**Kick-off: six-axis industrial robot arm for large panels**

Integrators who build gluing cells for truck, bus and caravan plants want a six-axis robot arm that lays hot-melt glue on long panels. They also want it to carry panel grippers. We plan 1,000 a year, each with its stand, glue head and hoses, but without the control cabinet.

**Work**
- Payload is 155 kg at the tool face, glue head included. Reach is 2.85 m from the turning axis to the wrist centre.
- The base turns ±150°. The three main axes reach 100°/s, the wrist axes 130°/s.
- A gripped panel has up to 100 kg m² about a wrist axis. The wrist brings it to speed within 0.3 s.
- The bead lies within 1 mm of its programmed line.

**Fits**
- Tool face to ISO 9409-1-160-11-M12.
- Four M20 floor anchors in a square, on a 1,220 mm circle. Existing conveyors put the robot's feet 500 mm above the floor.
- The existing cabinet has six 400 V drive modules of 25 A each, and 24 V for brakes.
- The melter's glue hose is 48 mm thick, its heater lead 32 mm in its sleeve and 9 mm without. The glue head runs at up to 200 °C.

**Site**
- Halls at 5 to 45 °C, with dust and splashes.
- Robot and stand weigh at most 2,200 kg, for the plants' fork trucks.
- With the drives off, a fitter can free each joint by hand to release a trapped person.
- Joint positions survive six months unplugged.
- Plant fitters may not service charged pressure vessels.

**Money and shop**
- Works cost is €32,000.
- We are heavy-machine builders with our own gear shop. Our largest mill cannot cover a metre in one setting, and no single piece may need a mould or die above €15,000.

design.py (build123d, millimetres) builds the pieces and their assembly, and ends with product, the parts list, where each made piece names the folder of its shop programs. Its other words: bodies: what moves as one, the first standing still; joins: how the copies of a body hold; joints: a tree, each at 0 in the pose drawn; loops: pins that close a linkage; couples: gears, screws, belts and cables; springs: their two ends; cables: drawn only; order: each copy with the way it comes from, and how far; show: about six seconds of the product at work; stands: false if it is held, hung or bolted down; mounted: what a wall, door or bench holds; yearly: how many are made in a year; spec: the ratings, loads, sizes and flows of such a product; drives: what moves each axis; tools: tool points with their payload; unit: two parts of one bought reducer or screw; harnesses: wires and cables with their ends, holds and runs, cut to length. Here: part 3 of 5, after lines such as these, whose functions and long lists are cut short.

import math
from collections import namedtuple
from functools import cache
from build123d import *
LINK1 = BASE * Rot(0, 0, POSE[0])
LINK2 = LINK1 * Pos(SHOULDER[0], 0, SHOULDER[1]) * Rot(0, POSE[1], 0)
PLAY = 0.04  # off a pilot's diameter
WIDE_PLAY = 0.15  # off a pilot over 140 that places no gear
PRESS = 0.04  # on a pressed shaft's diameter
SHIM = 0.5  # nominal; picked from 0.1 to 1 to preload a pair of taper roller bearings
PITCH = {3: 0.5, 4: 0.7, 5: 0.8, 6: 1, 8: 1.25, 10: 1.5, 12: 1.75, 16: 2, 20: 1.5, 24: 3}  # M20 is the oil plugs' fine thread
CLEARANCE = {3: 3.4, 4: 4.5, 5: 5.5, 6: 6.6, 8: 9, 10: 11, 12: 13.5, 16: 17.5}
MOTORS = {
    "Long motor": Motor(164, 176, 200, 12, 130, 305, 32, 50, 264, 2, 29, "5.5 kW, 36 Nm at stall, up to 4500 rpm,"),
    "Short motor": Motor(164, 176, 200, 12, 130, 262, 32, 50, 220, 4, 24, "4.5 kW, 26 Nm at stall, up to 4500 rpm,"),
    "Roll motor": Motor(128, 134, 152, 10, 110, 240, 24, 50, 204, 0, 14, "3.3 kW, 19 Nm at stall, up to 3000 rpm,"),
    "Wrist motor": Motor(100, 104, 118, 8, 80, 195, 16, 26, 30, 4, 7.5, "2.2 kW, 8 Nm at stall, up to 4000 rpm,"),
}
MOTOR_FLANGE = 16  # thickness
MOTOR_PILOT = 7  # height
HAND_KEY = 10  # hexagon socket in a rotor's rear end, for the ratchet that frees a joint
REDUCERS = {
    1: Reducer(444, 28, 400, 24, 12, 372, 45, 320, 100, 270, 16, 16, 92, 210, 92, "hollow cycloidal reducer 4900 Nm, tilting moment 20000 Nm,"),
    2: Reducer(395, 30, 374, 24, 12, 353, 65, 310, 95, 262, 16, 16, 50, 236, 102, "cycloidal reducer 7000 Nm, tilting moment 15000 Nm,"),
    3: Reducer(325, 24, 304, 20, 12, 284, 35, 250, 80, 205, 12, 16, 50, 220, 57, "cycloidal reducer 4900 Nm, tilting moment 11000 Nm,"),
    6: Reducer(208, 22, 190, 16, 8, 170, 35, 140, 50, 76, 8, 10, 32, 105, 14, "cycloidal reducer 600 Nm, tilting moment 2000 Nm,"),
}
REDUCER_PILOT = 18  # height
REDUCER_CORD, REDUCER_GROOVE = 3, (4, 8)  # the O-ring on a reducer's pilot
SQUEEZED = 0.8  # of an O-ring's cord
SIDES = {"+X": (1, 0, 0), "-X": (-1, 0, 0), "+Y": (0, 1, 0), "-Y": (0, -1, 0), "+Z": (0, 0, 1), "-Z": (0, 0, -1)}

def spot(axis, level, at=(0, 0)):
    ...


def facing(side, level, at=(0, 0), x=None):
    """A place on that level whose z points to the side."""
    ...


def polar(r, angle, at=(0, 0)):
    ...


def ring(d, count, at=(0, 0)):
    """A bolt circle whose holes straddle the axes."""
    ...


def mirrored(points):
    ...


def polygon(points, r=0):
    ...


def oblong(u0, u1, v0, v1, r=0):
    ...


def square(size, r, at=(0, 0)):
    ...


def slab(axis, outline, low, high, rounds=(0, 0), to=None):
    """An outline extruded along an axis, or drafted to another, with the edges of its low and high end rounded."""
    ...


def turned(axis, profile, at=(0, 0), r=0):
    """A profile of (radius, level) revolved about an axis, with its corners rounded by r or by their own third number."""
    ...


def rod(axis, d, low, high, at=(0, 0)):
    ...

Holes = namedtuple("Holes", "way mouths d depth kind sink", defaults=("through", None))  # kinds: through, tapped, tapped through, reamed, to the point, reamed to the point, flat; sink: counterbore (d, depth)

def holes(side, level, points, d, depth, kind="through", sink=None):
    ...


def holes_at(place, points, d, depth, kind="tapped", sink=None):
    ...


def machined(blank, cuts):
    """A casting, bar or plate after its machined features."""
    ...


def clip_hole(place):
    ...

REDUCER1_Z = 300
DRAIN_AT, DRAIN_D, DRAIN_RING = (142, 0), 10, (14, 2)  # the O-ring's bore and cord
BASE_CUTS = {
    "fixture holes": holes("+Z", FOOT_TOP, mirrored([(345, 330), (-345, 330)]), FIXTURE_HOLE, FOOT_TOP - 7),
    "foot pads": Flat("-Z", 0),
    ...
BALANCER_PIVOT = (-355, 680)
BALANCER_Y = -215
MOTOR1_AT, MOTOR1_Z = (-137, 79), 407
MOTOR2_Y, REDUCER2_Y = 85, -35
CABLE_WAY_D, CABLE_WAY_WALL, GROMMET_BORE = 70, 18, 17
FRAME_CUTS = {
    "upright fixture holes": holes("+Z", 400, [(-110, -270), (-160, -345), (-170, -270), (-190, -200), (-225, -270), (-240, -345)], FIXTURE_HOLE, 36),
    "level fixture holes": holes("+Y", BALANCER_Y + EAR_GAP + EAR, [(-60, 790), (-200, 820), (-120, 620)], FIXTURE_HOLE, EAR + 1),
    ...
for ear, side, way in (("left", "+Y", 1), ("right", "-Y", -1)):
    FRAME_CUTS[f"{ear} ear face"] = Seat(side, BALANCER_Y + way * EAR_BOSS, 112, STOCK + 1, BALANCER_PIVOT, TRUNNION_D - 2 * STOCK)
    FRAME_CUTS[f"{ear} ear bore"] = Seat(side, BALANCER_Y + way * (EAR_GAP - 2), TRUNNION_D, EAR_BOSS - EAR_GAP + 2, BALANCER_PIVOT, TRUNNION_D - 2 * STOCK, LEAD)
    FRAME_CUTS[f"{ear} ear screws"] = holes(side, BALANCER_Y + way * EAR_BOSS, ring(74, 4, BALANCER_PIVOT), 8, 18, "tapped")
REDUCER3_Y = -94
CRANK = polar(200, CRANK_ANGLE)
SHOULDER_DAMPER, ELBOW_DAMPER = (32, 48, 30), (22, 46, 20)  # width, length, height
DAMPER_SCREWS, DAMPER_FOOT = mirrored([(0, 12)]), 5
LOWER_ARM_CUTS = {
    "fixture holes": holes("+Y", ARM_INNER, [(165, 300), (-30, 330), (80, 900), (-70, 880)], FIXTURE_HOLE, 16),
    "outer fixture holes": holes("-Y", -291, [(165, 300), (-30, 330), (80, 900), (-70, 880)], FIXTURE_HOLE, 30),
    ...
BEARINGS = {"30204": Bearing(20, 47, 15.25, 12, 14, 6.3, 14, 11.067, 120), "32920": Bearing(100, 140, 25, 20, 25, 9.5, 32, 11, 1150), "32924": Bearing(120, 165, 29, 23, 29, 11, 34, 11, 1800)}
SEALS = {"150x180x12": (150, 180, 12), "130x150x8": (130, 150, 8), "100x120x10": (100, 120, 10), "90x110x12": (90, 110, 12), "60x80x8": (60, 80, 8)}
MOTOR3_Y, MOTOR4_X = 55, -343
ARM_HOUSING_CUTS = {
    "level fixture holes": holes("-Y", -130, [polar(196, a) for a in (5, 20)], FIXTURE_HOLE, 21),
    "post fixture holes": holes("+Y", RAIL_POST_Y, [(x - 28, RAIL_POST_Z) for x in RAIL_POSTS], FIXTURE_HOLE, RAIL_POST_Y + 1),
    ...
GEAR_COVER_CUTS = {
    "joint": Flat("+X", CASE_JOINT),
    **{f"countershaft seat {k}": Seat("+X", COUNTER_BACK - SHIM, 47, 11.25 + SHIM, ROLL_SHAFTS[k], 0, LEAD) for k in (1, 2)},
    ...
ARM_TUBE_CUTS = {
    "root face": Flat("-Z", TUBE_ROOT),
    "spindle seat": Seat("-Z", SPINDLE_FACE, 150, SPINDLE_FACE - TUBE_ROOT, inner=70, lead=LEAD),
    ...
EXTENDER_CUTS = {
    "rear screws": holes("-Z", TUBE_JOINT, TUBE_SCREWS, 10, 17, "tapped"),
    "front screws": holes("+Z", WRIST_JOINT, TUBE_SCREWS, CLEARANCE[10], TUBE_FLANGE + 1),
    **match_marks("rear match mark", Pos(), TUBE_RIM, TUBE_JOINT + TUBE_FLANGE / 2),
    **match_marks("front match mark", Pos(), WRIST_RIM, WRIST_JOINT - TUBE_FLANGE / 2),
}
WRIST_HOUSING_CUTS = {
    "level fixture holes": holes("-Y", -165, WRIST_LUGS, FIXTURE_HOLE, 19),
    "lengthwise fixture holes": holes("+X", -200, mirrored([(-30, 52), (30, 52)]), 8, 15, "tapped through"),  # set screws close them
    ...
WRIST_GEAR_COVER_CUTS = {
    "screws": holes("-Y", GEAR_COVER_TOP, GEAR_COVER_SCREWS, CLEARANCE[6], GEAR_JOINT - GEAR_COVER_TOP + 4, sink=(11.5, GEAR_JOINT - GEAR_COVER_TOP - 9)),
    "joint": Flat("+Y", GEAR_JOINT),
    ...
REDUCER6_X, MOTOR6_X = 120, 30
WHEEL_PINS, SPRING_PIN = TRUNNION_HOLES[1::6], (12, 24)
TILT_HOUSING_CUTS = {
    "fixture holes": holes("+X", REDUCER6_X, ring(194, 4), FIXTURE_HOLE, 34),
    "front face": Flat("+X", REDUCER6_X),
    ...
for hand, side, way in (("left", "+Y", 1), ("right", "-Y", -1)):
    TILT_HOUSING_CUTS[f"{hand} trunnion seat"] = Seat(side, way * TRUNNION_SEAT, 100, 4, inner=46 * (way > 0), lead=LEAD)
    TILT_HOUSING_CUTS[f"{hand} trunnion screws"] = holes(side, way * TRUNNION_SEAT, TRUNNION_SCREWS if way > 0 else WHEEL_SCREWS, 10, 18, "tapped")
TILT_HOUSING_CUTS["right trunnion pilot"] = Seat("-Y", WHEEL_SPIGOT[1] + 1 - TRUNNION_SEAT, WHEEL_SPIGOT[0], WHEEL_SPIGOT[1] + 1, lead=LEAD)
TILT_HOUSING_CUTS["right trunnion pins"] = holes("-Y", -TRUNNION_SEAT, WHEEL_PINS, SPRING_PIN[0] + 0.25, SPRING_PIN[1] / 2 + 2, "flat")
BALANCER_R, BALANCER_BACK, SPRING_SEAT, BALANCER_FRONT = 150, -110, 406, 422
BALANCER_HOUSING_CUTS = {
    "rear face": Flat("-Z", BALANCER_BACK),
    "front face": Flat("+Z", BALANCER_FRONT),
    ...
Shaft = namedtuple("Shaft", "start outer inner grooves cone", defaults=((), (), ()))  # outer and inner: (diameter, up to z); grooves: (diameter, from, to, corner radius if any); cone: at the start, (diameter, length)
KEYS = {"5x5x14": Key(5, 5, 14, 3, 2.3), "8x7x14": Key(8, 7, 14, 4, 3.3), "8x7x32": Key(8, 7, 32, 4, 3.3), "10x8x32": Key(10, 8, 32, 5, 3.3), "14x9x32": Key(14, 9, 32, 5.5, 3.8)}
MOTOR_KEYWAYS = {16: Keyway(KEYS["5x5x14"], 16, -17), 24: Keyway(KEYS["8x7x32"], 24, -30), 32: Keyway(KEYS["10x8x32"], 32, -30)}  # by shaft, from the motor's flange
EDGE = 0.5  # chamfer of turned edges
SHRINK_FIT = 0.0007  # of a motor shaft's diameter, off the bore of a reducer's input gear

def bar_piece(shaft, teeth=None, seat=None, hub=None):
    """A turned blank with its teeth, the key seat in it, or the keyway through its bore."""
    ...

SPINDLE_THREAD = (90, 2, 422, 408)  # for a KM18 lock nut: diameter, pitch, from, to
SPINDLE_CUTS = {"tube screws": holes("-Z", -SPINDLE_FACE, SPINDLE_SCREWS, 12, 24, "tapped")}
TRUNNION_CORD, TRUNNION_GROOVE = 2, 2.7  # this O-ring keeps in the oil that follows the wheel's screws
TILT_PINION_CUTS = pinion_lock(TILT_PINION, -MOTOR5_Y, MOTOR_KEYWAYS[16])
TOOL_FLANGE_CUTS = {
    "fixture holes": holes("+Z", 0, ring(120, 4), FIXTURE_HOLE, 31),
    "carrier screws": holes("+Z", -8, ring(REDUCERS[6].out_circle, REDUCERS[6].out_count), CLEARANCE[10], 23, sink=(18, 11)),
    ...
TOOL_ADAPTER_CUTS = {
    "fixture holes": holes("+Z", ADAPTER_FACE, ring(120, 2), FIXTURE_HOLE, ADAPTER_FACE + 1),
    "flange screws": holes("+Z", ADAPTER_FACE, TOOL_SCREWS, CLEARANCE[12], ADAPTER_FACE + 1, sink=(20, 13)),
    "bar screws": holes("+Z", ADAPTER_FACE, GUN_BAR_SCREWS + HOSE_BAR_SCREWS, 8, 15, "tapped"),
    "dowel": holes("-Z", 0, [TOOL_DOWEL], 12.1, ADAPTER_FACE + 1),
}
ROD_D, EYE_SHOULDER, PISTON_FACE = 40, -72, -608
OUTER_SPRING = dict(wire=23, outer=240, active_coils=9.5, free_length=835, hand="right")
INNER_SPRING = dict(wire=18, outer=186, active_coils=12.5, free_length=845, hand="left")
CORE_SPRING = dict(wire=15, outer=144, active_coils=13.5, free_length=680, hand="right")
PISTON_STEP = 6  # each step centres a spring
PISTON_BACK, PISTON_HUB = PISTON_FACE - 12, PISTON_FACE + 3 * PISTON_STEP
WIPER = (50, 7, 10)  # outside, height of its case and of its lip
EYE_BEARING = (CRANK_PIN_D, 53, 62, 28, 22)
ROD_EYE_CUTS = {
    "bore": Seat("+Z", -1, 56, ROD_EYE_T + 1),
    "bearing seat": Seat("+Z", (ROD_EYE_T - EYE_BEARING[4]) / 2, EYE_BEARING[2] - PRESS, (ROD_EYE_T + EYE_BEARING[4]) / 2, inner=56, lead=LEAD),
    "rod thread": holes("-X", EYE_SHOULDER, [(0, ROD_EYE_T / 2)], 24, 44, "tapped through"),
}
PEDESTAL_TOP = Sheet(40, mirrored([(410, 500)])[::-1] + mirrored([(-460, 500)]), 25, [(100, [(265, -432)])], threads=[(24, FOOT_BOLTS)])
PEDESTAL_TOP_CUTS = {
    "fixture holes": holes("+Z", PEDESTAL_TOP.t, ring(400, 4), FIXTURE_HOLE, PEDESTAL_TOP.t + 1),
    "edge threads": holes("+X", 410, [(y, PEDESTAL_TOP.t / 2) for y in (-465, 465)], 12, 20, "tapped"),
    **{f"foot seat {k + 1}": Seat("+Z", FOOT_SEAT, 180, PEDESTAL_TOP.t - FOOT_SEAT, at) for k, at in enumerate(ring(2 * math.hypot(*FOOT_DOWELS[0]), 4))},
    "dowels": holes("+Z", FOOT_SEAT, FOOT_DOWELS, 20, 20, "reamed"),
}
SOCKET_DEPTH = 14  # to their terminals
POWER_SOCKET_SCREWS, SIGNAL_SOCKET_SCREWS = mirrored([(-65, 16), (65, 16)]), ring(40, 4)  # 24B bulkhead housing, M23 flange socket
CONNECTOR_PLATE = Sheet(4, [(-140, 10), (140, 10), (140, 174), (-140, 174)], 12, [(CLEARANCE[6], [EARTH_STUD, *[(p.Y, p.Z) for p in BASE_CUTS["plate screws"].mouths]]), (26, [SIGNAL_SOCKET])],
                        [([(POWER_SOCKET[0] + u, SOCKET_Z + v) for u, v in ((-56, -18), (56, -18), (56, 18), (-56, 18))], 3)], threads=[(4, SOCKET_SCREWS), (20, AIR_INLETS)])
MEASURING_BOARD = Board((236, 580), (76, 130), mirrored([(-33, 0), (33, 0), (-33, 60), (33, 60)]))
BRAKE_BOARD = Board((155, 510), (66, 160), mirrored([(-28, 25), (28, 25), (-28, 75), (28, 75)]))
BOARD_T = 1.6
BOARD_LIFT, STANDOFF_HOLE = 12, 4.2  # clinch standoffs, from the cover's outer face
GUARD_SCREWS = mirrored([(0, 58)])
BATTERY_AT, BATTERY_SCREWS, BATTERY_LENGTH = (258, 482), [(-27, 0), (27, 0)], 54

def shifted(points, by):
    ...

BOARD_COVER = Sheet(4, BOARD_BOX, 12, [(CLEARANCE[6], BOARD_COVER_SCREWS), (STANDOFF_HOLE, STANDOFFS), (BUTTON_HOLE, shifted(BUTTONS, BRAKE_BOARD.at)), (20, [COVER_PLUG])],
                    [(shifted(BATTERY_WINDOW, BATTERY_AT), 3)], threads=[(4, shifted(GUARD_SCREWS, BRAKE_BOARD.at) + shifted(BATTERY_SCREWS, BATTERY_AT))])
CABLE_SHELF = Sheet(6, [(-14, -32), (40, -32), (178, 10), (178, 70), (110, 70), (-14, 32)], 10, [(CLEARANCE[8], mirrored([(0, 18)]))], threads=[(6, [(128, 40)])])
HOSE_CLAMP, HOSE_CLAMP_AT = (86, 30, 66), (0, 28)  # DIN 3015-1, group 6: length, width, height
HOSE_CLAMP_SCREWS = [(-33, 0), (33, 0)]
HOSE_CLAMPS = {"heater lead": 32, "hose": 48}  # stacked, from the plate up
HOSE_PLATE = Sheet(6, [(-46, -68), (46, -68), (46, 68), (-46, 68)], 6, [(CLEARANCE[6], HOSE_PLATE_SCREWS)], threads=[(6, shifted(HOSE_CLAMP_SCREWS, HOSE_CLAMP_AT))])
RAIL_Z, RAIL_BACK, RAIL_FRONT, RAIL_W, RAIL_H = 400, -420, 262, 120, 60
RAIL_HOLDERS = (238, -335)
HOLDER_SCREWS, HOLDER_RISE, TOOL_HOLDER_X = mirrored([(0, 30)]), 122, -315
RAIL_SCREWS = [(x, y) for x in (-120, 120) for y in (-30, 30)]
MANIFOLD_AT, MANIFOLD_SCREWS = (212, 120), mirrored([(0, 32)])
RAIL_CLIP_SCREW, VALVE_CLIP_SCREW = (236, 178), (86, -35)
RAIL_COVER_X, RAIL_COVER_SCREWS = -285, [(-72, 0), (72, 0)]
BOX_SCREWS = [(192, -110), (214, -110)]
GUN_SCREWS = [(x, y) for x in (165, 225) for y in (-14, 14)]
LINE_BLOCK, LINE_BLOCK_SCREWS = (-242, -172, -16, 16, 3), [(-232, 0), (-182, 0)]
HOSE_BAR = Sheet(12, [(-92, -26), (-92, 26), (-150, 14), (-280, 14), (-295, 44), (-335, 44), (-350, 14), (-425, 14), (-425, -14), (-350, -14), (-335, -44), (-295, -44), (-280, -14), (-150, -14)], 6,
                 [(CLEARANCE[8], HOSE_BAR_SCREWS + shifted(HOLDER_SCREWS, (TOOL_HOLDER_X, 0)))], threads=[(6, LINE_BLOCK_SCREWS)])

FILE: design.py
def bare_board(board):
    with BuildPart() as part:
        with BuildSketch():
            Rectangle(*board.size)
            with Locations(*board.holes):
                Circle(1.6, mode=Mode.SUBTRACT)
        extrude(amount=BOARD_T)
    return part.part


def make_measuring_board():
    return bare_board(MEASURING_BOARD)


def make_brake_board():
    return bare_board(BRAKE_BOARD)


GUARD = (136, 48, 24)  # length, width, height
GUARD_WALL, GUARD_DRAFT = 3, 1
GUARD_WINDOW = (104, 22)  # lets a finger down onto the buttons


def make_button_guard():
    with BuildPart() as part:
        with BuildSketch():
            SlotOverall(*GUARD[:2], rotation=90)
        extrude(amount=GUARD[2], taper=GUARD_DRAFT)
        with BuildSketch(Plane.XY.offset(GUARD_WALL)):
            SlotOverall(GUARD[0] - 2 * GUARD_WALL, GUARD[1] - 2 * GUARD_WALL, rotation=90)
        extrude(amount=GUARD[2], taper=-GUARD_DRAFT, mode=Mode.SUBTRACT)
        fillet(part.edges().group_by(Axis.Z)[1], GUARD_WALL / 3)
        with BuildSketch():
            SlotOverall(*GUARD_WINDOW, rotation=90)
            with Locations(*GUARD_SCREWS):
                Circle(CLEARANCE[4] / 2)
        extrude(amount=GUARD_WALL, mode=Mode.SUBTRACT)
    return part.part


T_SLOT = [(0, -4), (4, -4), (4, -9), (8, -9), (12, -4), (12, 4), (8, 9), (4, 9), (4, 4), (0, 4)]  # slot 8: depth, across
RAIL_SIDE = [(RAIL_W / 2, -RAIL_H / 2), *[(RAIL_W / 2 - deep, v + middle) for middle in (-15, 15) for deep, v in T_SLOT], (RAIL_W / 2, RAIL_H / 2)]
RAIL_SECTION = RAIL_SIDE + [(-u, -v) for u, v in RAIL_SIDE]
RAIL_HOLLOW = [(-20, -26), (20, -26), (20, -9), (43, -9), (43, 9), (20, 9), (20, 26), (-20, 26), (-20, 9), (-43, 9), (-43, -9), (-20, -9)]
RAIL_CUTS = {
    "plate screws": holes("-Z", -RAIL_H / 2, RAIL_SCREWS, 8, 15, "tapped"),
    "cover screws": holes("+Y", RAIL_W / 2, shifted(RAIL_COVER_SCREWS, (RAIL_COVER_X, 0)), 5, 10, "tapped"),
    "clip screw": holes_at(facing("-Z", -RAIL_H / 2), [VALVE_CLIP_SCREW], 6, 12),
    "holder screws": holes("-Z", -RAIL_H / 2, [p for x in RAIL_HOLDERS for p in shifted(HOLDER_SCREWS, (x, 0))], CLEARANCE[8], RAIL_H + 1),
}


def make_hose_rail():
    return machined(slab("X", polygon(RAIL_SECTION) - polygon(RAIL_HOLLOW), RAIL_BACK, RAIL_FRONT), RAIL_CUTS)


# ---------------------------------------------------------------- bought parts
CAP_HEADS = {3: (5.5, 2.5), 4: (7, 3), 5: (8.5, 4), 6: (10, 5), 8: (13, 6), 10: (16, 8), 12: (18, 10), 16: (24, 14), 24: (36, 19)}  # ISO 4762: head, key
BUTTON_HEADS = {4: (7.6, 2.2, 2.5), 5: (9.5, 2.75, 3), 6: (10.5, 3.3, 4)}  # ISO 7380: head, height, key


def socketed(profile, key, depth):
    """A turned part with a hexagon socket in its top."""
    with BuildPart() as part:
        add(turned("Z", profile))
        with BuildSketch(Plane.XY.offset(profile[-1][1])):
            RegularPolygon(key / 2, 6, major_radius=False)
        extrude(amount=-depth, mode=Mode.SUBTRACT)
    return part.part


def shank(d, length):
    return [(0, -length), (d / 2 - 0.6, -length), (d / 2, 0.6 - length), (d / 2, 0)]


def make_cap_screw(d, length):
    head, key = CAP_HEADS[d]
    return socketed([*shank(d, length), (head / 2, 0), (head / 2, 0.9 * d), (head / 2 - 0.09 * d, d), (0, d)], key, 0.55 * d)


def make_button_screw(d, length):
    head, high, key = BUTTON_HEADS[d]
    return socketed([*shank(d, length), (head / 2, 0), (head / 2, 0.15 * high), (0.43 * head, 0.55 * high), (0.26 * head, high), (0, high)], key, 0.6 * high)


def make_foot_bolt():
    return socketed([*shank(24, 80), (22, 0), (22, 4), (18, 4), (18, 26), (16, 28), (0, 28)], 19, 13)


def make_set_screw(d, length):
    return socketed([*shank(d, length), (0, 0)], d / 2, d / 2)


def make_oil_plug():
    return socketed([*shank(20, 14), (12.5, 0), (12.5, 4), (0, 4)], 10, 7.5)


def make_nut():
    with BuildPart() as part:
        with BuildSketch():
            RegularPolygon(5, 6, major_radius=False)
            Circle(3, mode=Mode.SUBTRACT)
        extrude(amount=5.2)
        add(turned("Z", [(3, 5.2), (4.7, 5.2), (4, 7), (3, 7)]))  # nylon insert
    return part.part


def sleeve(bore, outer, low, high):
    with BuildPart() as part:
        with BuildSketch(Plane.XY.offset(low)):
            Circle(outer / 2)
            Circle(bore / 2, mode=Mode.SUBTRACT)
        extrude(amount=high - low)
    return part.part


def make_dowel(d, length):
    return bar_piece(Shaft(0, [(d, length)]))


def make_spring_pin(d, length):
    """Drawn as its hole closes it; it is 0.5 larger when free."""
    with BuildPart() as part:
        add(turned("Z", [(d / 2 - 2.5, 0), (d / 2 - 0.6, 0), (d / 2, 2), (d / 2, length - 2), (d / 2 - 0.6, length), (d / 2 - 2.5, length)]))
        add(slab("Z", oblong(0, d, -0.75, 0.75), 0, length), mode=Mode.SUBTRACT)
    return part.part


def make_shim(bore, outer):
    return sleeve(bore + 0.1, outer - 0.1, 0, SHIM)


def o_ring(bore, cord, level=0):
    with BuildPart() as part:
        with Locations((0, 0, level)):
            Torus((bore + cord) / 2, cord / 2)
    return part.part


def make_trunnion_seal():
    return o_ring(96, TRUNNION_CORD)


def make_grommet():
    """Slit down one side, so that it closes round the fitted harness."""
    r, back, bore = CABLE_WAY_D / 2, -CABLE_WAY_WALL, GROMMET_BORE / 2
    return turned("Z", [(r - 3, 3, 2), (r + 4, 3), (r + 4, 0), (r, 0), (r, back), (r + 1, back), (r - 1, back - 3), (r - 3, back - 3, 1), (r - 3, back / 2 - 3), (bore, back / 2 - 3), (bore, back / 2 + 3), (r - 3, back / 2 + 3)])


def make_brake_button():
    """Its bezel and sealing ring lie on z = 0, and its pins stand in the board."""
    return turned("Z", [(0, -3.5), (4.5, -3.5, 0.8), (4.5, -2), (6.2, -2), (7, -1), (7, 0), (6, 0), (6, BOARD_LIFT), (0, BOARD_LIFT)])


def make_button_nut():
    with BuildPart() as part:
        with BuildSketch():
            RegularPolygon(7, 6, major_radius=False)
            Circle(6, mode=Mode.SUBTRACT)
        extrude(amount=3)
    return part.part


def make_standoff():
    return sleeve(3, STANDOFF_HOLE, 0, BOARD_LIFT)


def make_bush(length):
    return sleeve(ROD_D + PLAY, 44, 0, length)


def make_eye_ball():
    bore, sphere, _, width, _ = EYE_BEARING
    with BuildPart() as part:
        Sphere(sphere / 2)
        add(sleeve(bore, sphere + 1, -width / 2, width / 2), mode=Mode.INTERSECT)
    return part.part


def make_eye_ring():
    _, sphere, outer, _, width = EYE_BEARING
    with BuildPart() as part:
        Cylinder(outer / 2, width)
        chamfer(part.edges().filter_by(GeomType.CIRCLE), EDGE)
        Sphere(sphere / 2, mode=Mode.SUBTRACT)
    return part.part


def make_service_cap():
    return turned("Z", [*shank(20, 12), (19, 0), (19, 8), (16, 8), (16, 12), (18, 12), (18, 34, 3), (0, 34)])


def make_key(size):
    with BuildPart() as part:
        with BuildSketch():
            SlotOverall(KEYS[size].length, KEYS[size].width)
        extrude(amount=KEYS[size].height)
        levels = part.faces().sort_by(Axis.Z)
        chamfer(levels[0].edges() + levels[-1].edges(), KEYS[size].width / 20)
    return part.part


def make_lock_nut():
    with BuildPart() as part:
        add(turned("Z", [(45, 0), (54, 0), (60, 3), (60, 16), (45, 16)]))
        with PolarLocations(60, 4):
            Box(8, 10, 40, mode=Mode.SUBTRACT)
    return part.part


def make_rod_wiper():
    """Its lip is drawn free."""
    r, (outer, case, lip) = ROD_D / 2, WIPER
    return turned("Z", [(r + 1, 0), (outer / 2 - 0.4, 0), (outer / 2, 1), (outer / 2, case), (r + 2.5, case), (r + 0.6, lip), (r - 0.3, lip), (r + 1, case - 2)])


def make_cover_plug():
    return turned("Z", [(0, -3), (13, -3, 1), (13, 0), (10, 0), (10, BOARD_COVER.t), (10.7, BOARD_COVER.t + 0.5), (9.5, 8), (0, 8)])


def roller_cones(b):
    """Where a taper roller bearing's cones meet, the distance from there to a roller's middle, and the roller's own taper."""
    reach = (b.bore + b.outer) / 4 / math.sin(math.radians(b.lean))
    return b.width - 0.53 * b.cone - reach * math.cos(math.radians(b.lean)), reach, math.atan(b.roller / 2 / reach)


def make_bearing_cup(size):
    b = BEARINGS[size]
    apex, _, taper = roller_cones(b)
    slope = math.tan(math.radians(b.lean) + taper)
    return turned("Z", [(0.04 - apex * slope, 0), (b.outer / 2, 0, 1), (b.outer / 2, b.cup), (0.04 + (b.cup - apex) * slope, b.cup)])


def make_bearing_cone(size):
    b = BEARINGS[size]
    apex, reach, taper = roller_cones(b)
    length, low, high = 0.68 * b.cone, b.width - 0.87 * b.cone, b.width - 0.19 * b.cone
    r_low, r_high = [(z - apex) * math.tan(math.radians(b.lean) - taper) + 0.05 for z in (low, high)]
    cage, flare, rib = (b.bore + b.outer) / 4 + 0.2 * b.roller, 0.41 * b.cone * math.tan(math.radians(b.lean)), 0.12 * b.roller
    with BuildPart() as part:
        with Locations((0, 0, (low + high) / 2)):
            Cone(cage - flare, cage + flare, 0.82 * b.cone)
            Cone(cage - flare - rib, cage + flare - rib, 0.82 * b.cone, mode=Mode.SUBTRACT)
        with Locations(*[Rot(0, 0, 360 * k / b.rollers) * Pos(0, 0, apex) * Rot(0, b.lean, 0) * Pos(0, 0, reach) for k in range(b.rollers)]):
            Cone((reach - length / 2) * math.tan(taper), (reach + length / 2) * math.tan(taper), length)
        add(turned("Z", [(b.bore / 2, b.width - b.cone), (r_low + rib, b.width - b.cone), (r_low + rib, low), (r_low, low), (r_high, high), (r_high + 0.35 * b.roller, high),
                         (r_high + 0.35 * b.roller, b.width), (b.bore / 2, b.width, 1)]))
    return part.part


def make_lip_seal(size):
    d, outer, w = SEALS[size]
    section = [(0.3, 0), (0.95, 0), (1, 0.1), (1, 0.9), (0.95, 1), (0.75, 1), (0.75, 0.28), (0.4, 0.28), (0.4, 0.92), (0.25, 0.92), (-0.03, 0.72), (0.25, 0.28)]  # the lip is drawn free
    return turned("Z", [(d / 2 + u * (outer - d) / 2, v * w) for u, v in section])


def make_damper(width, length, high):
    screws = holes("+Z", high, DAMPER_SCREWS, CLEARANCE[6], high + 1, sink=(11, high - DAMPER_FOOT))
    return machined(slab("Z", oblong(-width / 2, width / 2, -length / 2, length / 2, 4), 0, high, (0, 2)), {"screws": screws})


CLIP_BAND, CLIP_LINER, CLIP_FOOT = (15, 1), 1.8, 2.2


def clip_centre(d):
    """Where a P-clip holds its bundle, which runs along y; its screw stands on the origin."""
    return -d / 2 - 10, 0, d / 2 + CLIP_LINER + CLIP_BAND[1]


def make_clip_band(d):
    (width, t), screw, centre = CLIP_BAND, -clip_centre(d)[0], clip_centre(d)[2]
    loop, bend, leg, end = centre - t / 2, 2 * t, CLIP_FOOT - t / 2, screw + width / 2
    fall = math.degrees(math.asin((centre - leg - bend) / (loop + bend)))
    knee = polar(loop + bend, fall)[0]
    with BuildPart() as part:
        with BuildLine(Plane.XZ) as path:
            Line((end, t / 2), (0, t / 2))
            CenterArc((0, centre), loop, -90, -270 - fall)
            CenterArc((knee, leg + bend), bend, 180 - fall, 90 + fall)
            Line((knee, leg), (end, leg))
        with BuildSketch(Plane(origin=(end, 0, t / 2), x_dir=(0, 1, 0), z_dir=(-1, 0, 0))):
            Rectangle(width, t)
        sweep(path=path.line)
        with Locations((screw, 0)):
            Cylinder(3.2, 10, mode=Mode.SUBTRACT)
        fillet(part.edges().filter_by(Axis.Z).group_by(Axis.X)[-1], 0.4 * width)
    return part.part


def make_clip_liner(d):
    width, t = CLIP_BAND
    with BuildPart() as part:
        with BuildSketch(Plane.YZ) as channel:
            with Locations((0, (t + CLIP_LINER - 0.8) / 2)):
                Rectangle(width + 2.4, t + CLIP_LINER + 0.8)
            with Locations((0, t / 2)):
                Rectangle(width + 0.1, t + 0.1, mode=Mode.SUBTRACT)
            with Locations((0, -0.5)):
                Rectangle(width - 4, 1.2, mode=Mode.SUBTRACT)
        extrude(amount=0.4 * d)
        revolve(channel.sketch, axis=Axis((0, 0, clip_centre(d)[2]), (0, 1, 0)), revolution_arc=285)
        split(bisect_by=Plane.XY)
    return part.part


def octagon(half, flat):
    return polygon([(half, -flat), (half, flat), (flat, half), (-flat, half), (-half, flat), (-half, -flat), (-flat, -half), (flat, -half)], 4)


def motor_sockets(m):
    """Power, resolver and brake have a socket each on the connection pad: across the pad, along the motor."""
    return {"power": (-0.1 * m.body - 2, m.socket), "resolver": (0.16 * m.body, m.socket + 0.08 * m.body), "brake": (0.16 * m.body, m.socket - 0.08 * m.body - 2)}

def make_motor_housing(kind):
    m = MOTORS[kind]
    half, waist, pilot = m.body / 2, 0.7 * m.length, (m.pilot - PLAY / 2) / 2
    notch = m.circle / math.sqrt(8) - CAP_HEADS[m.screw][0] / 2 - 2
    flat = (m.circle - CAP_HEADS[m.screw][0] - 2) / math.sqrt(2) - half - 1  # the corners let the flange screws pass
    with BuildPart() as part:
        with BuildSketch():
            add(square(m.body, 4))
            with PolarLocations(0, 4):
                add(oblong(notch, m.body, notch, m.body, 9), mode=Mode.SUBTRACT)
        extrude(amount=waist)
        if m.fins:
            with BuildSketch(Plane.XY.offset(MOTOR_FLANGE + 14)):
                with PolarLocations(half, m.fins):
                    with Locations(*mirrored([(0, notch * f) for f in (0.38, 0.52, 0.66, 0.8)])):
                        Rectangle(6, 0.07 * notch)
            extrude(amount=waist - MOTOR_FLANGE - 34, mode=Mode.SUBTRACT)
        add([slab("Z", square(m.body + 2, 4) - square(m.body - 2, 4), z, z + 1) for z in (MOTOR_FLANGE + 8, waist - 14)], mode=Mode.SUBTRACT)  # seams of the end shields
        add(slab("Z", square(m.flange, 12), 0, MOTOR_FLANGE))
        add(turned("Z", [(0, -MOTOR_PILOT), (pilot - 1, -MOTOR_PILOT), (pilot, -6), (pilot, -5), (pilot - 1.6, -5), (pilot - 1.6, -2.3), (pilot, -2.3), (pilot, 0), (0, 0)]))
        add(slab("Z", octagon(half + 1, flat), waist, m.length - 9))  # brake and connection box
        add(slab("Z", octagon(half, flat), m.length - 9, m.length, (0, 3)))  # its lid
        add([rod("Z", 8, m.length, m.length + 2, polar(0.93 * half, a)) for a in (28, 118, 180, 242, 332)])
        add([rod("X", 7, -half - 2.5, -half, (way * 0.7 * flat, m.length - 35)) for way in (-1, 1)])
        add(slab("X", oblong(-0.27 * m.body, 0.25 * m.body, m.socket - 0.17 * m.body, m.socket + 0.17 * m.body, 4), half - 6, half + 5))
        add(turned("Z", [(0, -10), (m.shaft / 2 + 3.05, -10), (m.shaft / 2 + 3.05, MOTOR_FLANGE), (0.4 * m.body, MOTOR_FLANGE), (0.4 * m.body, m.length - 12),
                         (14, m.length - 12), (14, m.length - BOARD_COVER.t), (10, m.length - BOARD_COVER.t), (10, m.length + 3), (0, m.length + 3)]), mode=Mode.SUBTRACT)  # the ratchet's way in, as thick as a cover plug grips
        with Locations(*ring(m.circle, 4)):
            Cylinder(CLEARANCE[m.screw] / 2, 2 * MOTOR_FLANGE + 2, mode=Mode.SUBTRACT)
    return part.part


def make_motor_stator(kind):
    m = MOTORS[kind]
    return sleeve(0.5 * m.body, 0.8 * m.body, MOTOR_FLANGE + 8, 0.62 * m.length)


def make_motor_brake(kind):
    m = MOTORS[kind]
    return sleeve(m.shaft + 6.1, 0.8 * m.body, 0.68 * m.length, 0.8 * m.length)


def make_motor_resolver(kind):
    m = MOTORS[kind]
    return sleeve(21, 52, 0.8 * m.length, 0.8 * m.length + 20)


def make_motor_seal(kind):
    """An O-ring of 2 mm cord, drawn free; the pilot bore squeezes it by a fifth."""
    return o_ring(MOTORS[kind].pilot - PLAY / 2 - 4 * SQUEEZED, 2, -3.65)


def make_motor_rotor(kind):
    m = MOTORS[kind]
    rear = 0.8 * m.length + 18
    with BuildPart() as part:
        add(bar_piece(Shaft(-m.reach, [(m.shaft, -MOTOR_PILOT), (m.shaft + 6, MOTOR_FLANGE + 0.1), (0.5 * m.body - 1.5, 0.68 * m.length - 0.1), (m.shaft + 6, 0.8 * m.length - 1), (20, rear)]),
                      seat=MOTOR_KEYWAYS[m.shaft]))
        with BuildSketch(Plane.XY.offset(rear)):
            RegularPolygon(HAND_KEY / 2, 6, major_radius=False)
        extrude(amount=-12, mode=Mode.SUBTRACT)
    return part.part


TUBE_SEAL_SUNK, CENTRE_GEAR_H = 13, 23  # from reducer 1's spigot down to the seat of the cable tube's seal, and up to the top of its centre gear


def reducer_rib(n):
    """The pin ring between a reducer's two main bearings: radius of the case's bore, of the ring, and its ends."""
    r = REDUCERS[n]
    return r.carrier / 2 + 0.05, r.carrier / 2 - 10, 34 - r.reach, r.spigot - 20


def make_reducer_case(n):
    r, (bore, rib, low, high) = REDUCERS[n], reducer_rib(n)
    pilot, end = (r.body - PLAY) / 2, 13 - r.reach
    with BuildPart() as part:
        add(turned("Z", [(bore, end), (pilot, end), (pilot, -r.thick), (r.flange / 2, -r.thick, 1), (r.flange / 2, 0, 1), (pilot, 0), (pilot, REDUCER_PILOT - 1), (pilot - 8, REDUCER_PILOT), (pilot - 12, r.spigot),
                         (bore, r.spigot), (bore, high), (rib, high), (rib, low), (bore, low)]))
        add(sleeve(r.body - 2 * SQUEEZED * REDUCER_CORD, r.flange, *REDUCER_GROOVE), mode=Mode.SUBTRACT)
        with Locations(*ring(r.circle, r.count)):
            Cylinder(CLEARANCE[r.screw] / 2, 2 * r.thick + 2, mode=Mode.SUBTRACT)
    return part.part


def make_reducer_seal(n):
    return o_ring(REDUCERS[n].body - 2 * SQUEEZED * REDUCER_CORD, REDUCER_CORD, sum(REDUCER_GROOVE) / 2)


def carrier_holes(n):
    r = REDUCERS[n]
    return holes("-Z", -r.reach, ring(r.out_circle, r.out_count), r.out_screw, 2 * r.out_screw, "flat")


def make_reducer_carrier(n):
    r, (_, rib, low, high) = REDUCERS[n], reducer_rib(n)
    outer, bore = (r.carrier - (WIDE_PLAY if r.carrier > 140 else PLAY)) / 2, r.bore / 2
    centre_gear = math.hypot(*MOTOR1_AT) - 24
    seal, floor, crown = SEALS["90x110x12"][1], r.spigot - TUBE_SEAL_SUNK, r.spigot + CENTRE_GEAR_H
    hollow = [(centre_gear, r.spigot), (centre_gear, crown), (seal / 2, crown), (seal / 2, floor), (bore, floor), (bore, -r.reach)]
    top = hollow if n == 1 else [(bore, r.spigot), (bore, r.spigot - 25), (0, r.spigot - 25), (0, -r.reach)]
    profile = [(outer, -r.reach, 1), (outer, low - 0.05), (rib - 0.05, low - 0.05), (rib - 0.05, high + 0.05), (outer, high + 0.05), (outer, r.spigot), *top]
    oil_way = holes("+Z", r.spigot, [DRAIN_AT] * (n == 1), DRAIN_D, r.spigot + r.reach + 1)
    seal_way = holes("+Y", centre_gear, [(0, r.spigot + 4)] * (n == 1), 6, 2 * centre_gear + 1)  # oil passes through the centre gear to the tube's seal
    return machined(turned("Z", profile), {"screws": carrier_holes(n), "oil way": oil_way, "seal way": seal_way})


AXIS_MOTORS = {1: "Short motor", 2: "Long motor", 3: "Short motor", 4: "Roll motor", 5: "Wrist motor", 6: "Wrist motor"}
MOTOR_OVER_REDUCER = {1: MOTOR1_Z - REDUCER1_Z, 2: MOTOR2_Y - REDUCER2_Y, 3: MOTOR3_Y - REDUCER3_Y, 6: REDUCER6_X - MOTOR6_X}
INPUT_GEAR_GRAMS = {1: 390, 2: 590, 3: 1360, 6: 340}


def make_reducer_input(n):
    """The input gear that comes with the reducer, measured from the motor's flange."""
    m, r = MOTORS[AXIS_MOTORS[n]], REDUCERS[n]
    end = r.spigot - MOTOR_OVER_REDUCER[n] + (3 if n == 1 else -20)
    key = MOTOR_KEYWAYS[m.shaft].key
    with BuildPart() as part:
        add(bar_piece(Shaft(end, [(m.shaft + 14, -9)], [(0, -m.reach - 1), (m.shaft * (1 - SHRINK_FIT), -9)])))
        add(slab("Z", oblong(0, m.shaft / 2 + key.hub, -key.width / 2, key.width / 2), -m.reach, 0), mode=Mode.SUBTRACT)
    return part.part


def make_power_socket():
    with BuildPart() as part:
        add(slab("Z", oblong(-71, 71, -22, 22, 4), -4, 0))
        add(slab("Z", oblong(-59, 59, -21, 21, 5), -29, -4))
        add(slab("Z", oblong(-55, 55, -17, 17, 3), 0, SOCKET_DEPTH))
        add(slab("Z", oblong(-54, 54, -16, 16, 3), -30, -14), mode=Mode.SUBTRACT)
        with Locations(*POWER_SOCKET_SCREWS):
            Cylinder(CLEARANCE[4] / 2, 10, mode=Mode.SUBTRACT)
    return part.part


def make_signal_socket():
    with BuildPart() as part:
        add(slab("Z", square(38, 4), -4, 0))
        add(rod("Z", 23, -24, SOCKET_DEPTH))
        add(rod("Z", 19, -25, -12), mode=Mode.SUBTRACT)
        with Locations(*SIGNAL_SOCKET_SCREWS):
            Cylinder(CLEARANCE[4] / 2, 10, mode=Mode.SUBTRACT)
    return part.part


def make_bulkhead_union():
    with BuildPart() as part:
        with BuildSketch():
            RegularPolygon(12, 6, major_radius=False)
        extrude(amount=6)
        add([rod("Z", 20, -SOCKET_DEPTH, 0), rod("Z", 18, 6, 22)])
        add(rod("Z", 8, -SOCKET_DEPTH, 22), mode=Mode.SUBTRACT)
    return part.part


def make_battery():
    return slab("Z", square(35, 8), 0, BATTERY_LENGTH)


CONDUIT_D = 84


def seam(outline, z):
    """The groove that shows where two halves or plates meet, round an oblong (x from and to, y from and to, corner)."""
    x0, x1, y0, y1, r = outline
    return slab("Z", oblong(x0 - 1, x1 + 1, y0 - 1, y1 + 1) - oblong(x0 + 1, x1 - 1, y0 + 1, y1 - 1, r), z - 0.5, z + 0.5)


def make_hose_clamp(bore):
    length, width, high = HOSE_CLAMP
    outline = (-length / 2, length / 2, -width / 2, width / 2, 4)
    with BuildPart() as part:
        add(slab("Z", oblong(*outline), 0, high))
        add([seam(outline, high / 2), rod("Y", bore, -width, width, (0, high / 2))], mode=Mode.SUBTRACT)
        add([rod("Z", CLEARANCE[6], 0, high, at) for at in HOSE_CLAMP_SCREWS], mode=Mode.SUBTRACT)
    return part.part


def make_conduit_holder():
    """A split ring on a foot; the conduit runs along x."""
    with BuildPart() as part:
        add(turned("X", [(CONDUIT_D / 2, -22), (70, -22), (82, -16), (82, 16), (70, 22), (CONDUIT_D / 2, 22)], (0, HOLDER_RISE), 3))
        add(slab("X", oblong(-17, 17, 8, HOLDER_RISE - 70), -15, 15))
        add(slab("Z", oblong(-20, 20, -44, 44, 6), 0, 12))
        add([slab("X", oblong(way * 84 - 9, way * 84 + 9, HOLDER_RISE - 20, HOLDER_RISE + 20, 4), -10, 10) for way in (-1, 1)])  # hinge and latch
        with Locations(*HOLDER_SCREWS):
            Cylinder(4, 26, mode=Mode.SUBTRACT)
    return part.part


def make_conduit_cuff():
    return turned("X", [(CONDUIT_D / 2, -18), (70, -18), (76, -50, 40), (74, -92, 3), (64, -92, 3), (CONDUIT_D / 2, -30)], (0, HOLDER_RISE))


def make_tool_clamp():
    """The same ring in aluminium, which carries the conduit's cuff."""
    with BuildPart() as part:
        add(turned("X", [(CONDUIT_D / 2, -18), (86, -18), (86, 18), (64, 18), (62, 6), (CONDUIT_D / 2, 6)], (0, HOLDER_RISE), 2))
        add(slab("X", polygon([(-44, 0), (44, 0), (44, 22), (24, 44), (-24, 44), (-44, 22)]), -15, 15))
        add([slab("X", oblong(way * 82 - 9, way * 82 + 9, HOLDER_RISE + 4, HOLDER_RISE + 40, 4), -10, 10) for way in (-1, 1)])  # hinge and latch
        add(seam((-18, 18, -85, 85, 2), HOLDER_RISE), mode=Mode.SUBTRACT)
        with Locations(*HOLDER_SCREWS):
            Cylinder(4, 34, mode=Mode.SUBTRACT)
    return part.part


CLAMP_CAP_H, LINE_BLOCK_FOOT, LINE_PORT = 30, 14, 26


def make_clamp_cap():
    """It grips the hose bar from the other side."""
    outline = (-15, 15, -44, 44, 2)
    return machined(slab("Z", oblong(*outline), 0, CLAMP_CAP_H) - seam(outline, CLAMP_CAP_H / 2), {"screws": holes("+Z", CLAMP_CAP_H, HOLDER_SCREWS, CLEARANCE[8], CLAMP_CAP_H + 1, sink=(15, 20))})


def make_line_block():
    x0, x1, *rest = LINE_BLOCK
    with BuildPart() as part:
        add(slab("Z", oblong(*LINE_BLOCK), 0, LINE_BLOCK_FOOT))
        add(slab("Z", oblong(x0 + 19, x1 - 19, *rest), LINE_BLOCK_FOOT, 40, (0, 2)))
        add([rod("Y", 13, -28, 0, ((x0 + x1) / 2 + u, LINE_PORT)) for u in (-8, 8)])
        add([rod("Z", CLEARANCE[6], 0, LINE_BLOCK_FOOT, at) for at in LINE_BLOCK_SCREWS], mode=Mode.SUBTRACT)
    return part.part


PROTECTOR_BEND, PROTECTOR_ANGLE, PROTECTOR_RING = 140, 40, 48
PROTECTOR_END = Pos(0, PROTECTOR_BEND, 0) * Rot(-PROTECTOR_ANGLE, 0, 0) * Pos(0, -PROTECTOR_BEND, 0)


def make_conduit_protector():
    """The conduit's stop ring on its bend sleeve, which the return spring draws against the front holder; that lies on z = 0."""
    with BuildPart() as part:
        with BuildSketch() as section:
            Circle(CONDUIT_D / 2 + 5)
            Circle(CONDUIT_D / 2, mode=Mode.SUBTRACT)
        revolve(section.sketch, axis=Axis((0, PROTECTOR_BEND, 0), (-1, 0, 0)), revolution_arc=PROTECTOR_ANGLE)
        add(PROTECTOR_END * turned("Z", [(CONDUIT_D / 2 - 1, -2), (54, -2, 5), (58, PROTECTOR_RING / 2, 40), (54, PROTECTOR_RING, 5), (CONDUIT_D / 2 - 1, PROTECTOR_RING)]))
    return part.part


def make_rail_cap():
    with BuildPart() as part:
        add(slab("X", oblong(-RAIL_W / 2, RAIL_W / 2, -RAIL_H / 2, RAIL_H / 2, 3), 0, 4, (0, 1)))
        add(slab("X", oblong(-20 - PRESS, 20 + PRESS, -26 - PRESS, 26 + PRESS, 2) - oblong(-17, 17, -23, 23, 2), -8, 0))
    return part.part


def make_return_sleeve():
    """The ribbed spring sleeve that pulls the conduit back along the rail."""
    length, ribs = RAIL_HOLDERS[0] - RAIL_HOLDERS[1] - 44, 15
    waves = [(r, (k + f) * length / ribs) for k in range(ribs) for r, f in ((51, 0), (56, 0.2), (56, 0.8))]
    return turned("X", [(CONDUIT_D / 2 + 3, 0), *waves, (51, length), (CONDUIT_D / 2 + 3, length)])


JUNCTION_BOX = (180, 304, -260, 8, -160)  # across from and to, height from and to, back
BOX_PORTS = [(206 + 26 * k, -30) for k in range(4)]


def make_junction_box():
    u0, u1, v0, v1, back = JUNCTION_BOX
    with BuildPart() as part:
        add(slab("X", oblong(v0, v1, back, 0, 5), u0, u1))
        add(slab("X", oblong(v0 + 12, v1 - 12, back + 12, -12), u0 + 3, u1 + 3), mode=Mode.SUBTRACT)
        add(slab("X", oblong(v0 - 5, v1 + 8, back - 4, 4, 5), u1, u1 + 18, (0, 3)))  # door
        add([rod("Y", 17, v0 - 16, v0, at) for at in BOX_PORTS])
        add([rod("Z", 8, -12, 1, at) for at in BOX_SCREWS], mode=Mode.SUBTRACT)
    return part.part


def make_air_manifold():
    with BuildPart() as part:
        add(slab("Z", oblong(-22, 22, -40, 40, 4), 0, 12))
        add(slab("Z", oblong(-22, 22, -24, 24, 4), 12, 44, (0, 3)))
        with Locations(*MANIFOLD_SCREWS):
            Cylinder(CLEARANCE[6] / 2, 26, mode=Mode.SUBTRACT)
    return part.part


GUN_BLOCK = (150, 240, -32, 32, 4)
GUN_INSULATOR = 10  # with four stainless screws it passes 0.3 W/K, or 40 W, to the wrist


def make_gun_insulator():
    return machined(slab("Z", oblong(*GUN_BLOCK), 0, GUN_INSULATOR), {"screws": holes("-Z", 0, GUN_SCREWS, CLEARANCE[8], GUN_INSULATOR + 1)})


def make_glue_gun():
    """Heated block with two nozzle modules; z runs down from the gun bar."""
    with BuildPart() as part:
        add(slab("Z", oblong(*GUN_BLOCK), GUN_INSULATOR, 104))
        add([seam(GUN_BLOCK, z) for z in (30, 84)], mode=Mode.SUBTRACT)
        add(slab("Z", oblong(238, 278, -28, 28, 4), 48, 104) - seam((238, 278, -28, 28, 4), 66))
        add([rod("X", 9, 278, 284, at) for at in ring(44, 4, (0, 82))] + [rod("Y", 9, -36, 36, (226, z)) for z in (44, 70)])  # screw heads
        add([rod("Z", 12, 26, 48, (260, y)) for y in (-14, 14)])  # the needles' stroke screws
        add(slab("Z", oblong(110, 170, -24, 24, 4), 92, 146))  # hose inlet
        add([turned("Z", [(0, 104), (11, 104), (11, 118), (8, 120), (8, end - 22), (2, end), (0, end)], at) for at, end in (((218, -14), 162), ((256, 14), 186))])
        add([rod("Z", 8, 0, GUN_INSULATOR + 16, at) for at in GUN_SCREWS], mode=Mode.SUBTRACT)
    return part.part


def make_glue_valve():
    with BuildPart() as part:
        add(slab("Z", oblong(122, 198, -84, -32, 3), 74, 100))
        add(slab("Z", oblong(122, 166, -86, -40, 3), -4, 74))
        add(slab("Z", oblong(168, 198, -82, -40, 3), 14, 74))
        add(slab("Z", oblong(124, 168, -84, -42, 3), -10, -4))
        add([seam((122, 166, -86, -40, 3), z) for z in (14, 42)] + [seam((168, 198, -82, -40, 3), 42)], mode=Mode.SUBTRACT)
        add(rod("Y", 18, -90, -84, (136, 56)))
        add([rod("Y", 8, -87, -84, (x, 88)) for x in (140, 186)])  # screw heads
    return part.part


# The balancer as it stands between the frame and the lower arm
CRANK_AT = (LINK1.inverse() * LINK2 * Pos(CRANK[0], BALANCER_Y, CRANK[1])).position
BALANCER_SPAN = CRANK_AT - spot("Y", BALANCER_Y, BALANCER_PIVOT)
SPRING_LENGTH = SPRING_SEAT - PISTON_FACE - BALANCER_SPAN.length


def coil_spring(spring, length):
    return sleeve(spring["outer"] - 2 * spring["wire"], spring["outer"], 0, length)


def make_outer_spring():
    return coil_spring(OUTER_SPRING, SPRING_LENGTH)


def make_inner_spring():
    return coil_spring(INNER_SPRING, SPRING_LENGTH - PISTON_STEP)


def make_core_spring():
    return coil_spring(CORE_SPRING, SPRING_LENGTH - 2 * PISTON_STEP)


# ---------------------------------------------------------------- list of pieces
WHITE, BLACK = "#d8d9d4 paint", "black paint"
IRON, LIGHT_ALLOY, GEAR_STEEL, C45, S235, SHEET_ALLOY = "ductile iron", "aluminium A356", "case-hardening steel 16MnCr5", "steel C45", "mild steel S235", "aluminium 5052-H32"
PIECES = {}


def made(material, finish, *names, **more):
    PIECES.update({name: dict(folder=name.lower().replace(" ", "_"), material=material, finish=finish, **more) for name in names})


def bought(name, sold_as, material, finish, grams, **more):
    PIECES[name] = dict(bought=sold_as, material=material, finish=finish, grams=round(grams, 1), **more)


def thread(male, d, start, end, pitch=None):
    return {"male": male, "d": d, "pitch": pitch or PITCH[d], "from": list(start), "to": list(end)}


def threads_of(*features):
    return [thread(False, f.d, mouth - f.way * (f.sink[1] if f.sink else 0), mouth - f.way * f.depth) for f in features if isinstance(f, Holes) and "tapped" in f.kind for mouth in f.mouths]


def sheet_taps(sheet):
    return [holes("+Z", sheet.t, places, d, sheet.t, "tapped through") for d, places in sheet.threads]


made(IRON, WHITE, "Base", "Frame", "Lower arm", "Arm housing", "Arm tube", "Arm extender", "Wrist housing", "Tilt housing", "Balancer housing", "Balancer lid")
made(LIGHT_ALLOY, WHITE, "Gear cover", "Cable cover", "Wrist gear cover")
made(GEAR_STEEL, "ground steel", "Roll wheel", "Roll countershaft", "Roll counter wheel", "Roll fast shaft", "Roll fast wheel", "Roll pinion", "Tilt wheel", "Slow shaft", "Slow wheel", "Fast shaft", "Fast wheel", "Tilt pinion")
made(C45, "bright steel", "Hollow trunnion", "Balancer piston", "Balancer rod", "Rod guide", "Cable tube")
made(C45, "blackened steel", "Tool flange", "Rod eye", "Crank pin")
made("alloy steel 42CrMo4", WHITE, "Stop pin")
made(C45, WHITE, "Balancer trunnion")
made("alloy steel 42CrMo4", "bright steel", "Spindle")
made("spring steel", BLACK, "Outer spring", "Inner spring", "Core spring")
made(S235, "#e8e6e6 paint", "Pedestal top", "Pedestal floor", "Pedestal wall")
made(S235, BLACK, "Cable shelf", "Hose plate", "Rail plate", "Hose bar")
made(S235, "zinc steel", "Connector plate", "Cable bracket", "Box plate")
made(SHEET_ALLOY, WHITE, "Board cover", "Battery lid")
made(SHEET_ALLOY, "aluminium", "Gun bar", "Rail cover")
made(SHEET_ALLOY, "#2b2c2e paint", "Hatch cover")
made("aluminium 6061-T6", "aluminium", "Tool adapter")
made("aluminium 6063-T6", "aluminium", "Hose rail")
made("foam", "black rubber", "Board gasket", "Battery gasket", "Hatch gasket", "Wrist gasket")
made("ABS", "black plastic", "Button guard")
made("FR4", "green plastic", "Measuring board", "Brake board")
for name, cuts in (("Base", BASE_CUTS), ("Frame", FRAME_CUTS), ("Lower arm", LOWER_ARM_CUTS), ("Arm housing", ARM_HOUSING_CUTS), ("Gear cover", GEAR_COVER_CUTS), ("Arm tube", ARM_TUBE_CUTS),
                   ("Arm extender", EXTENDER_CUTS), ("Wrist housing", WRIST_HOUSING_CUTS), ("Wrist gear cover", WRIST_GEAR_COVER_CUTS), ("Tilt housing", TILT_HOUSING_CUTS), ("Spindle", SPINDLE_CUTS),
                   ("Balancer housing", BALANCER_HOUSING_CUTS), ("Tool flange", TOOL_FLANGE_CUTS), ("Tool adapter", TOOL_ADAPTER_CUTS), ("Rod eye", ROD_EYE_CUTS), ("Hose rail", RAIL_CUTS),
                   ("Tilt pinion", TILT_PINION_CUTS)):
    PIECES[name]["threads"] = threads_of(*cuts.values())
for name, sheet in (("Pedestal top", PEDESTAL_TOP), ("Connector plate", CONNECTOR_PLATE), ("Board cover", BOARD_COVER), ("Cable shelf", CABLE_SHELF), ("Hose plate", HOSE_PLATE), ("Hose bar", HOSE_BAR)):
    PIECES[name]["threads"] = threads_of(*sheet_taps(sheet))
PIECES["Pedestal top"]["threads"] += threads_of(*PEDESTAL_TOP_CUTS.values())
PIECES["Spindle"]["threads"].append(thread(True, SPINDLE_THREAD[0], (0, 0, SPINDLE_THREAD[2]), (0, 0, SPINDLE_THREAD[3]), SPINDLE_THREAD[1]))
PIECES["Balancer rod"]["threads"] = [thread(True, 24, (0, 0, PISTON_BACK), (0, 0, PISTON_HUB)), thread(True, 24, (0, 0, EYE_SHOULDER), (0, 0, EYE_SHOULDER + 28))]
PIECES["Balancer piston"]["threads"] = [thread(False, 24, (0, 0, PISTON_BACK), (0, 0, PISTON_HUB))]

for kind, motor in MOTORS.items():
    for part, material, finish, share in (("housing", "aluminium", WHITE, 0.26), ("stator", "copper", "copper", 0.41), ("rotor", "steel", "bright steel", 0.2), ("brake", "steel", "blackened steel", 0.12),
                                          ("resolver", "steel", "brass", 0.0098), ("seal", "rubber NBR", "black rubber", 0.0002)):
        bought(f"{kind} {part}", f"AC servo motor 400 V {motor.rating} with resolver, thermistor, 24 V spring brake and a {HAND_KEY} mm hexagon socket in the shaft's rear end", material, finish, 1000 * motor.kg * share)
for n, reducer in REDUCERS.items():
    sold_as = f"{reducer.rating} {reducer.ratio}:1 with main bearings, seals and input gear"
    bought(f"Reducer {n} case", sold_as, "steel", "#b9bbbf paint" if n == 1 else WHITE, 360 * reducer.kg)
    bought(f"Reducer {n} carrier", sold_as, "steel", "ground steel", 625 * reducer.kg, threads=threads_of(carrier_holes(n)._replace(kind="tapped")))
    bought(f"Reducer {n} seal", sold_as, "rubber NBR", "black rubber", 0.027 * reducer.body)
    bought(f"Reducer {n} input", sold_as, "steel", "ground steel", INPUT_GEAR_GRAMS[n])
for size, bearing in BEARINGS.items():
    for part, share in (("cup", 1 / 3), ("cone", 2 / 3)):
        bought(f"Bearing {size} {part}", f"taper roller bearing {size}, {bearing.bore} x {bearing.outer} x {bearing.width}", "bearing steel 100Cr6", "ground steel", bearing.grams * share)
for size, (bore, outer, width) in SEALS.items():
    bought(f"Lip seal {size}", f"rotary shaft seal {bore} x {outer} x {width}, type A, fkm", "rubber FKM", "black rubber", 0.0011 * (outer**2 - bore**2) * width)
for size, key in KEYS.items():
    bought(f"Key {size}", f"parallel key DIN6885 A {key.width} x {key.height} x {key.length}, steel C45", C45, "bright steel", 0.007 * key.width * key.height * key.length)
for length in (20, 40):
    bought(f"Bush {length}", f"wrapped composite bush 40 x 44 x {length}", "phosphor bronze", "bronze", 2 * length)
for part, grams in (("ball", 160), ("ring", 150)):
    bought(f"Eye {part}", "spherical plain bearing GE40, 40 x 62 x 28, hard chrome on PTFE fabric, sealed both sides", "bearing steel 100Cr6", "ground steel", grams)
bought("Foot bolt", "socket cap screw M24x80 8.8 with captive washer", "steel", "blackened steel", 455, threads=[thread(True, 24, (0, 0, -20), (0, 0, -80))])
for name, finish in (("Oil plug", "blackened steel"), ("Level plug", WHITE)):
    bought(name, "screw plug DIN908 M20x1.5, steel, hexagon socket 10, with sealing ring", S235, finish, 42, threads=[thread(True, 20, (0, 0, 0), (0, 0, -14))])
bought("Service cap", "oil drain coupling M20x1.5 with dust cap", "steel", "black plastic", 140, threads=[thread(True, 20, (0, 0, 0), (0, 0, -12))])
bought("Bulkhead union", "push-in bulkhead union for 10 mm hose, M20x1.5", "brass", "nickel", 45, threads=[thread(True, 20, (0, 0, 0), (0, 0, -SOCKET_DEPTH))])
bought("Lock nut", "self-locking bearing nut KM18 M90x2", "steel", "bright steel", 560, threads=[thread(False, 90, (0, 0, 0), (0, 0, 16), 2)])
bought("Spring pin", "slotted spring pin, heavy duty, ISO 8752 {} x {}".format(*SPRING_PIN), "spring steel", "blackened steel", 13)
bought("Rod wiper", "press-in rod wiper 40 x {} x {} / {} with steel case".format(*WIPER), "rubber NBR", "black rubber", 12)
for name, size, grams in (("Shoulder damper", SHOULDER_DAMPER, 70), ("Elbow damper", ELBOW_DAMPER, 35)):
    bought(name, "polyurethane stop block {} x {} x {}, 95 Shore A, with steel foot".format(*size), "TPU", "#c9c9c2 plastic", grams)
bought("Brake button", "panel push button 12 mm, IP67, double-break contact 36 V 2 A, with sealing ring and solder pins", "stainless steel", "stainless steel", 7,
       threads=[thread(True, 12, (0, 0, BOARD_LIFT), (0, 0, 0), 0.75)])
bought("Button nut", "panel nut M12x0.75", "brass", "nickel", 1.4, threads=[thread(False, 12, (0, 0, 0), (0, 0, 3), 0.75)])
bought("Cover plug", "blanking plug 20", "rubber", "black rubber", 4)
bought("Grommet", "slit sealing grommet for a 70 mm hole, 18 mm wall and a 17 mm bundle", "rubber", "black rubber", 42)
for bore, outer in ((37, 47), (100, 120)):
    bought(f"Shim {bore}x{outer}", f"shim ring DIN988 {bore} x {outer} x {SHIM}", "steel", "bright steel", 0.003 * (outer**2 - bore**2))
bought("Power socket", "heavy-duty bulkhead socket 24B with screen clamps and spring-clamp modules, 690 V: 40 A for axes 1 to 3, 16 A for the rest", "aluminium", "grey paint", 320)
bought("Signal socket", "M23 flange socket, 12 pins, 160 V 8 A", "brass", "nickel", 60)
bought("Battery", "lithium battery pack 7.2 V 3.6 Ah with protection and lead", "plastic", "blue plastic", 75)
bought("Conduit holder", "retraction unit for conduit NW70, with two holders, return sleeve and stop ring", "PA6-GF30", "black plastic", 720, threads=threads_of(holes("-Z", 0, HOLDER_SCREWS, 8, 12, "tapped")))
bought("Tool clamp", "aluminium conduit clamp NW70 with cuff", "aluminium", "aluminium", 1500, threads=threads_of(holes("-Z", 0, HOLDER_SCREWS, 8, 17, "tapped")))
bought("Conduit cuff", PIECES["Tool clamp"]["bought"], "PA6", "black plastic", 620)
bought("Clamp cap", "aluminium counter clamp for conduit clamp NW70", "aluminium", "aluminium", 190)
bought("Line block", "one-way flow control valve for 8 mm air line, block type, 10 bar", "aluminium", BLACK, 140)
for bore in HOSE_CLAMPS.values():
    bought(f"Hose clamp {bore}", f"stacking clamp DIN 3015-1 group 6 for {bore} mm, polypropylene", "PP", "black plastic", 130 - bore)
bought("Return sleeve", PIECES["Conduit holder"]["bought"], "PA6", "black plastic", 1400)
bought("Conduit protector", PIECES["Conduit holder"]["bought"], "PA6", "black plastic", 400)
bought("Rail cap", "end cap for profile 120 x 60", "PA6", "black plastic", 36)
bought("Junction box", "valve and terminal box 280 x 170 x 140, IP65, 24 V", "steel", "#c4c3b8 paint", 4500, threads=threads_of(holes("+Z", 0, BOX_SCREWS, 8, 12, "tapped")))
bought("Air manifold", "air and signal distribution block, 10 bar", "aluminium", "black paint", 260)
bought("Glue gun", "hot-melt glue head 230 V 400 W with thermostat, thermal fuse and 24 V valve", "brass", "#6e5230 paint", 3600, threads=threads_of(holes("-Z", GUN_INSULATOR, GUN_SCREWS, 8, 16, "tapped")))
bought("Glue valve", PIECES["Glue gun"]["bought"], "aluminium", "#3f9ea3 paint", 600)
bought("Gun insulator", "mounting insulator of the glue head, glass-silicone laminate for 250 C", "glass-silicone laminate", "#b9ab8c plastic", 100)
for name, standard in (("Nut", "ISO7040 M6"), ("Trunnion seal", "ORING 96x2"), ("Drain seal", "ORING 14x2"), ("Standoff", "STANDOFF M3x12"), ("Dowel 8x20", "ISO2338 8x20"), ("Dowel 12x24", "ISO2338 12x24"),
                       ("Dowel 20x40", "ISO2338 20x40")):
    PIECES[name] = {"bought": standard}

# ---------------------------------------------------------------- places of the copies, in their order of assembly
# Cap screws are grade 12.9. All threads without a lock nut, the balancer rod's too, go in with thread locker.
# Bearing cups, wrapped bushes, lip seals, dowels and clinch standoffs grip by their own tolerances, and are drawn at their seat's size
# The two gear covers lie metal to metal on a film of flange sealant, which is no piece here
PLACES, BODIES, JOINS, HOLDS = {}, {"base": []}, [], {}
BENCHES = [[]]  # the order, and above it the groups that are being built aside


def way(place, side):
    """A direction of a link or piece, in the product's frame."""
    return list(((place * Pos(SIDES.get(side, side))).position - place.position).normalized())


def point(place, *at):
    return list((place * Pos(*at)).position)


def copy(piece, body, place):
    PLACES.setdefault(piece, []).append(place)
    BODIES.setdefault(body, []).append(f"{piece}-{len(PLACES[piece])}")
    return BODIES[body][-1]


def body_of(name):
    return next(body for body, names in BODIES.items() if name in names)


def step(copies, place, side, travel):
    BENCHES[-1].append({"put": copies, "from": way(place, side), "travel": travel} if BENCHES[-1] else {"put": copies})


def put(piece, body, place, side="+Z", travel=100, press=None):
    """One copy comes from a side of its own place."""
    name = copy(piece, body, place)
    step([name], place, side, travel)
    if press:
        JOINS.append([name, press, "press"])
    return name


def begin_group():
    BENCHES.append([])


def put_group(name, place, side, travel, *further):
    """further: more moves (side, travel) on the way out of its place."""
    steps = BENCHES.pop()
    BENCHES[-1].append({"group": name, "steps": steps})
    if further:
        return BENCHES[-1].append({"put": ["@" + name], "path": [[far * v for v in way(place, toward)] for toward, far in ((side, travel), *further)]})
    step(["@" + name], place, side, travel)


def step_aside(name, place, out, travel, aside):
    """A copy that leaves its place by so much, and then goes aside into the open."""
    BENCHES[-1].append({"put": [name], "path": [[travel * v for v in way(place, out)], [400 * v for v in way(place, aside)]]})


def put_screws(body, place, tapped, grip, length, head="Cap", radial=False, travel=0):
    """A screw through so much grip into each of the holes of the piece at that place; radial ones are brought in from the side."""
    piece = f"{head} screw M{tapped.d}x{length}"
    steel = {"material": "stainless steel 304", "finish": "stainless steel"} if head == "Stainless" else {"finish": "zinc steel"}
    PIECES[piece] = {"bought": f"{'ISO7380' if head == 'Button' else 'ISO4762'} M{tapped.d}x{length}", **steel}
    names = [copy(piece, body, place * Plane(mouth + tapped.way * grip, z_dir=tapped.way).location) for mouth in tapped.mouths]
    if not radial:
        return step(names, place, tuple(tapped.way), travel + length + 2)
    for name, mouth in zip(names, tapped.mouths):
        step_aside(name, place, tuple(tapped.way), length + 2, tuple(mouth - tapped.way * mouth.dot(tapped.way)))

def put_dowels(piece, body, place, reamed, host):
    names = [copy(piece, body, place * Plane(mouth - reamed.way * reamed.depth, z_dir=reamed.way).location) for mouth in reamed.mouths]
    JOINS.extend([name, host, "press"] for name in names)
    step(names, place, tuple(reamed.way), 30)


def put_set_screw(d, length, body, place):
    PIECES[f"Set screw M{d}x{length}"] = {"bought": f"ISO4026 M{d}x{length}"}
    put(f"Set screw M{d}x{length}", body, place, travel=2 * length)


def put_clip(hold, d, body, place, screw=12):
    # A clip is screwed shut when its harness is in; the order has it earlier, with the piece that it sits on
    sold_as = f"cushioned loop clamp {d} mm with long legs, M6"
    bought(f"P-clip {d} band", sold_as, "zinc steel", "zinc steel", 5 + 0.39 * d)
    bought(f"P-clip {d} liner", sold_as, "rubber", "black rubber", 0.135 * d, flexible=True)
    parts = [copy(f"P-clip {d} {part}", body, place * Pos(clip_centre(d)[0], 0, 0)) for part in ("band", "liner")]
    step(parts, place, "+Z", 10)
    HOLDS[hold] = {"by": parts[1], "at": point(place, *clip_centre(d)), "along": way(place, "+Y")}
    put_screws(body, place, clip_hole(Pos()), CLIP_FOOT, screw)
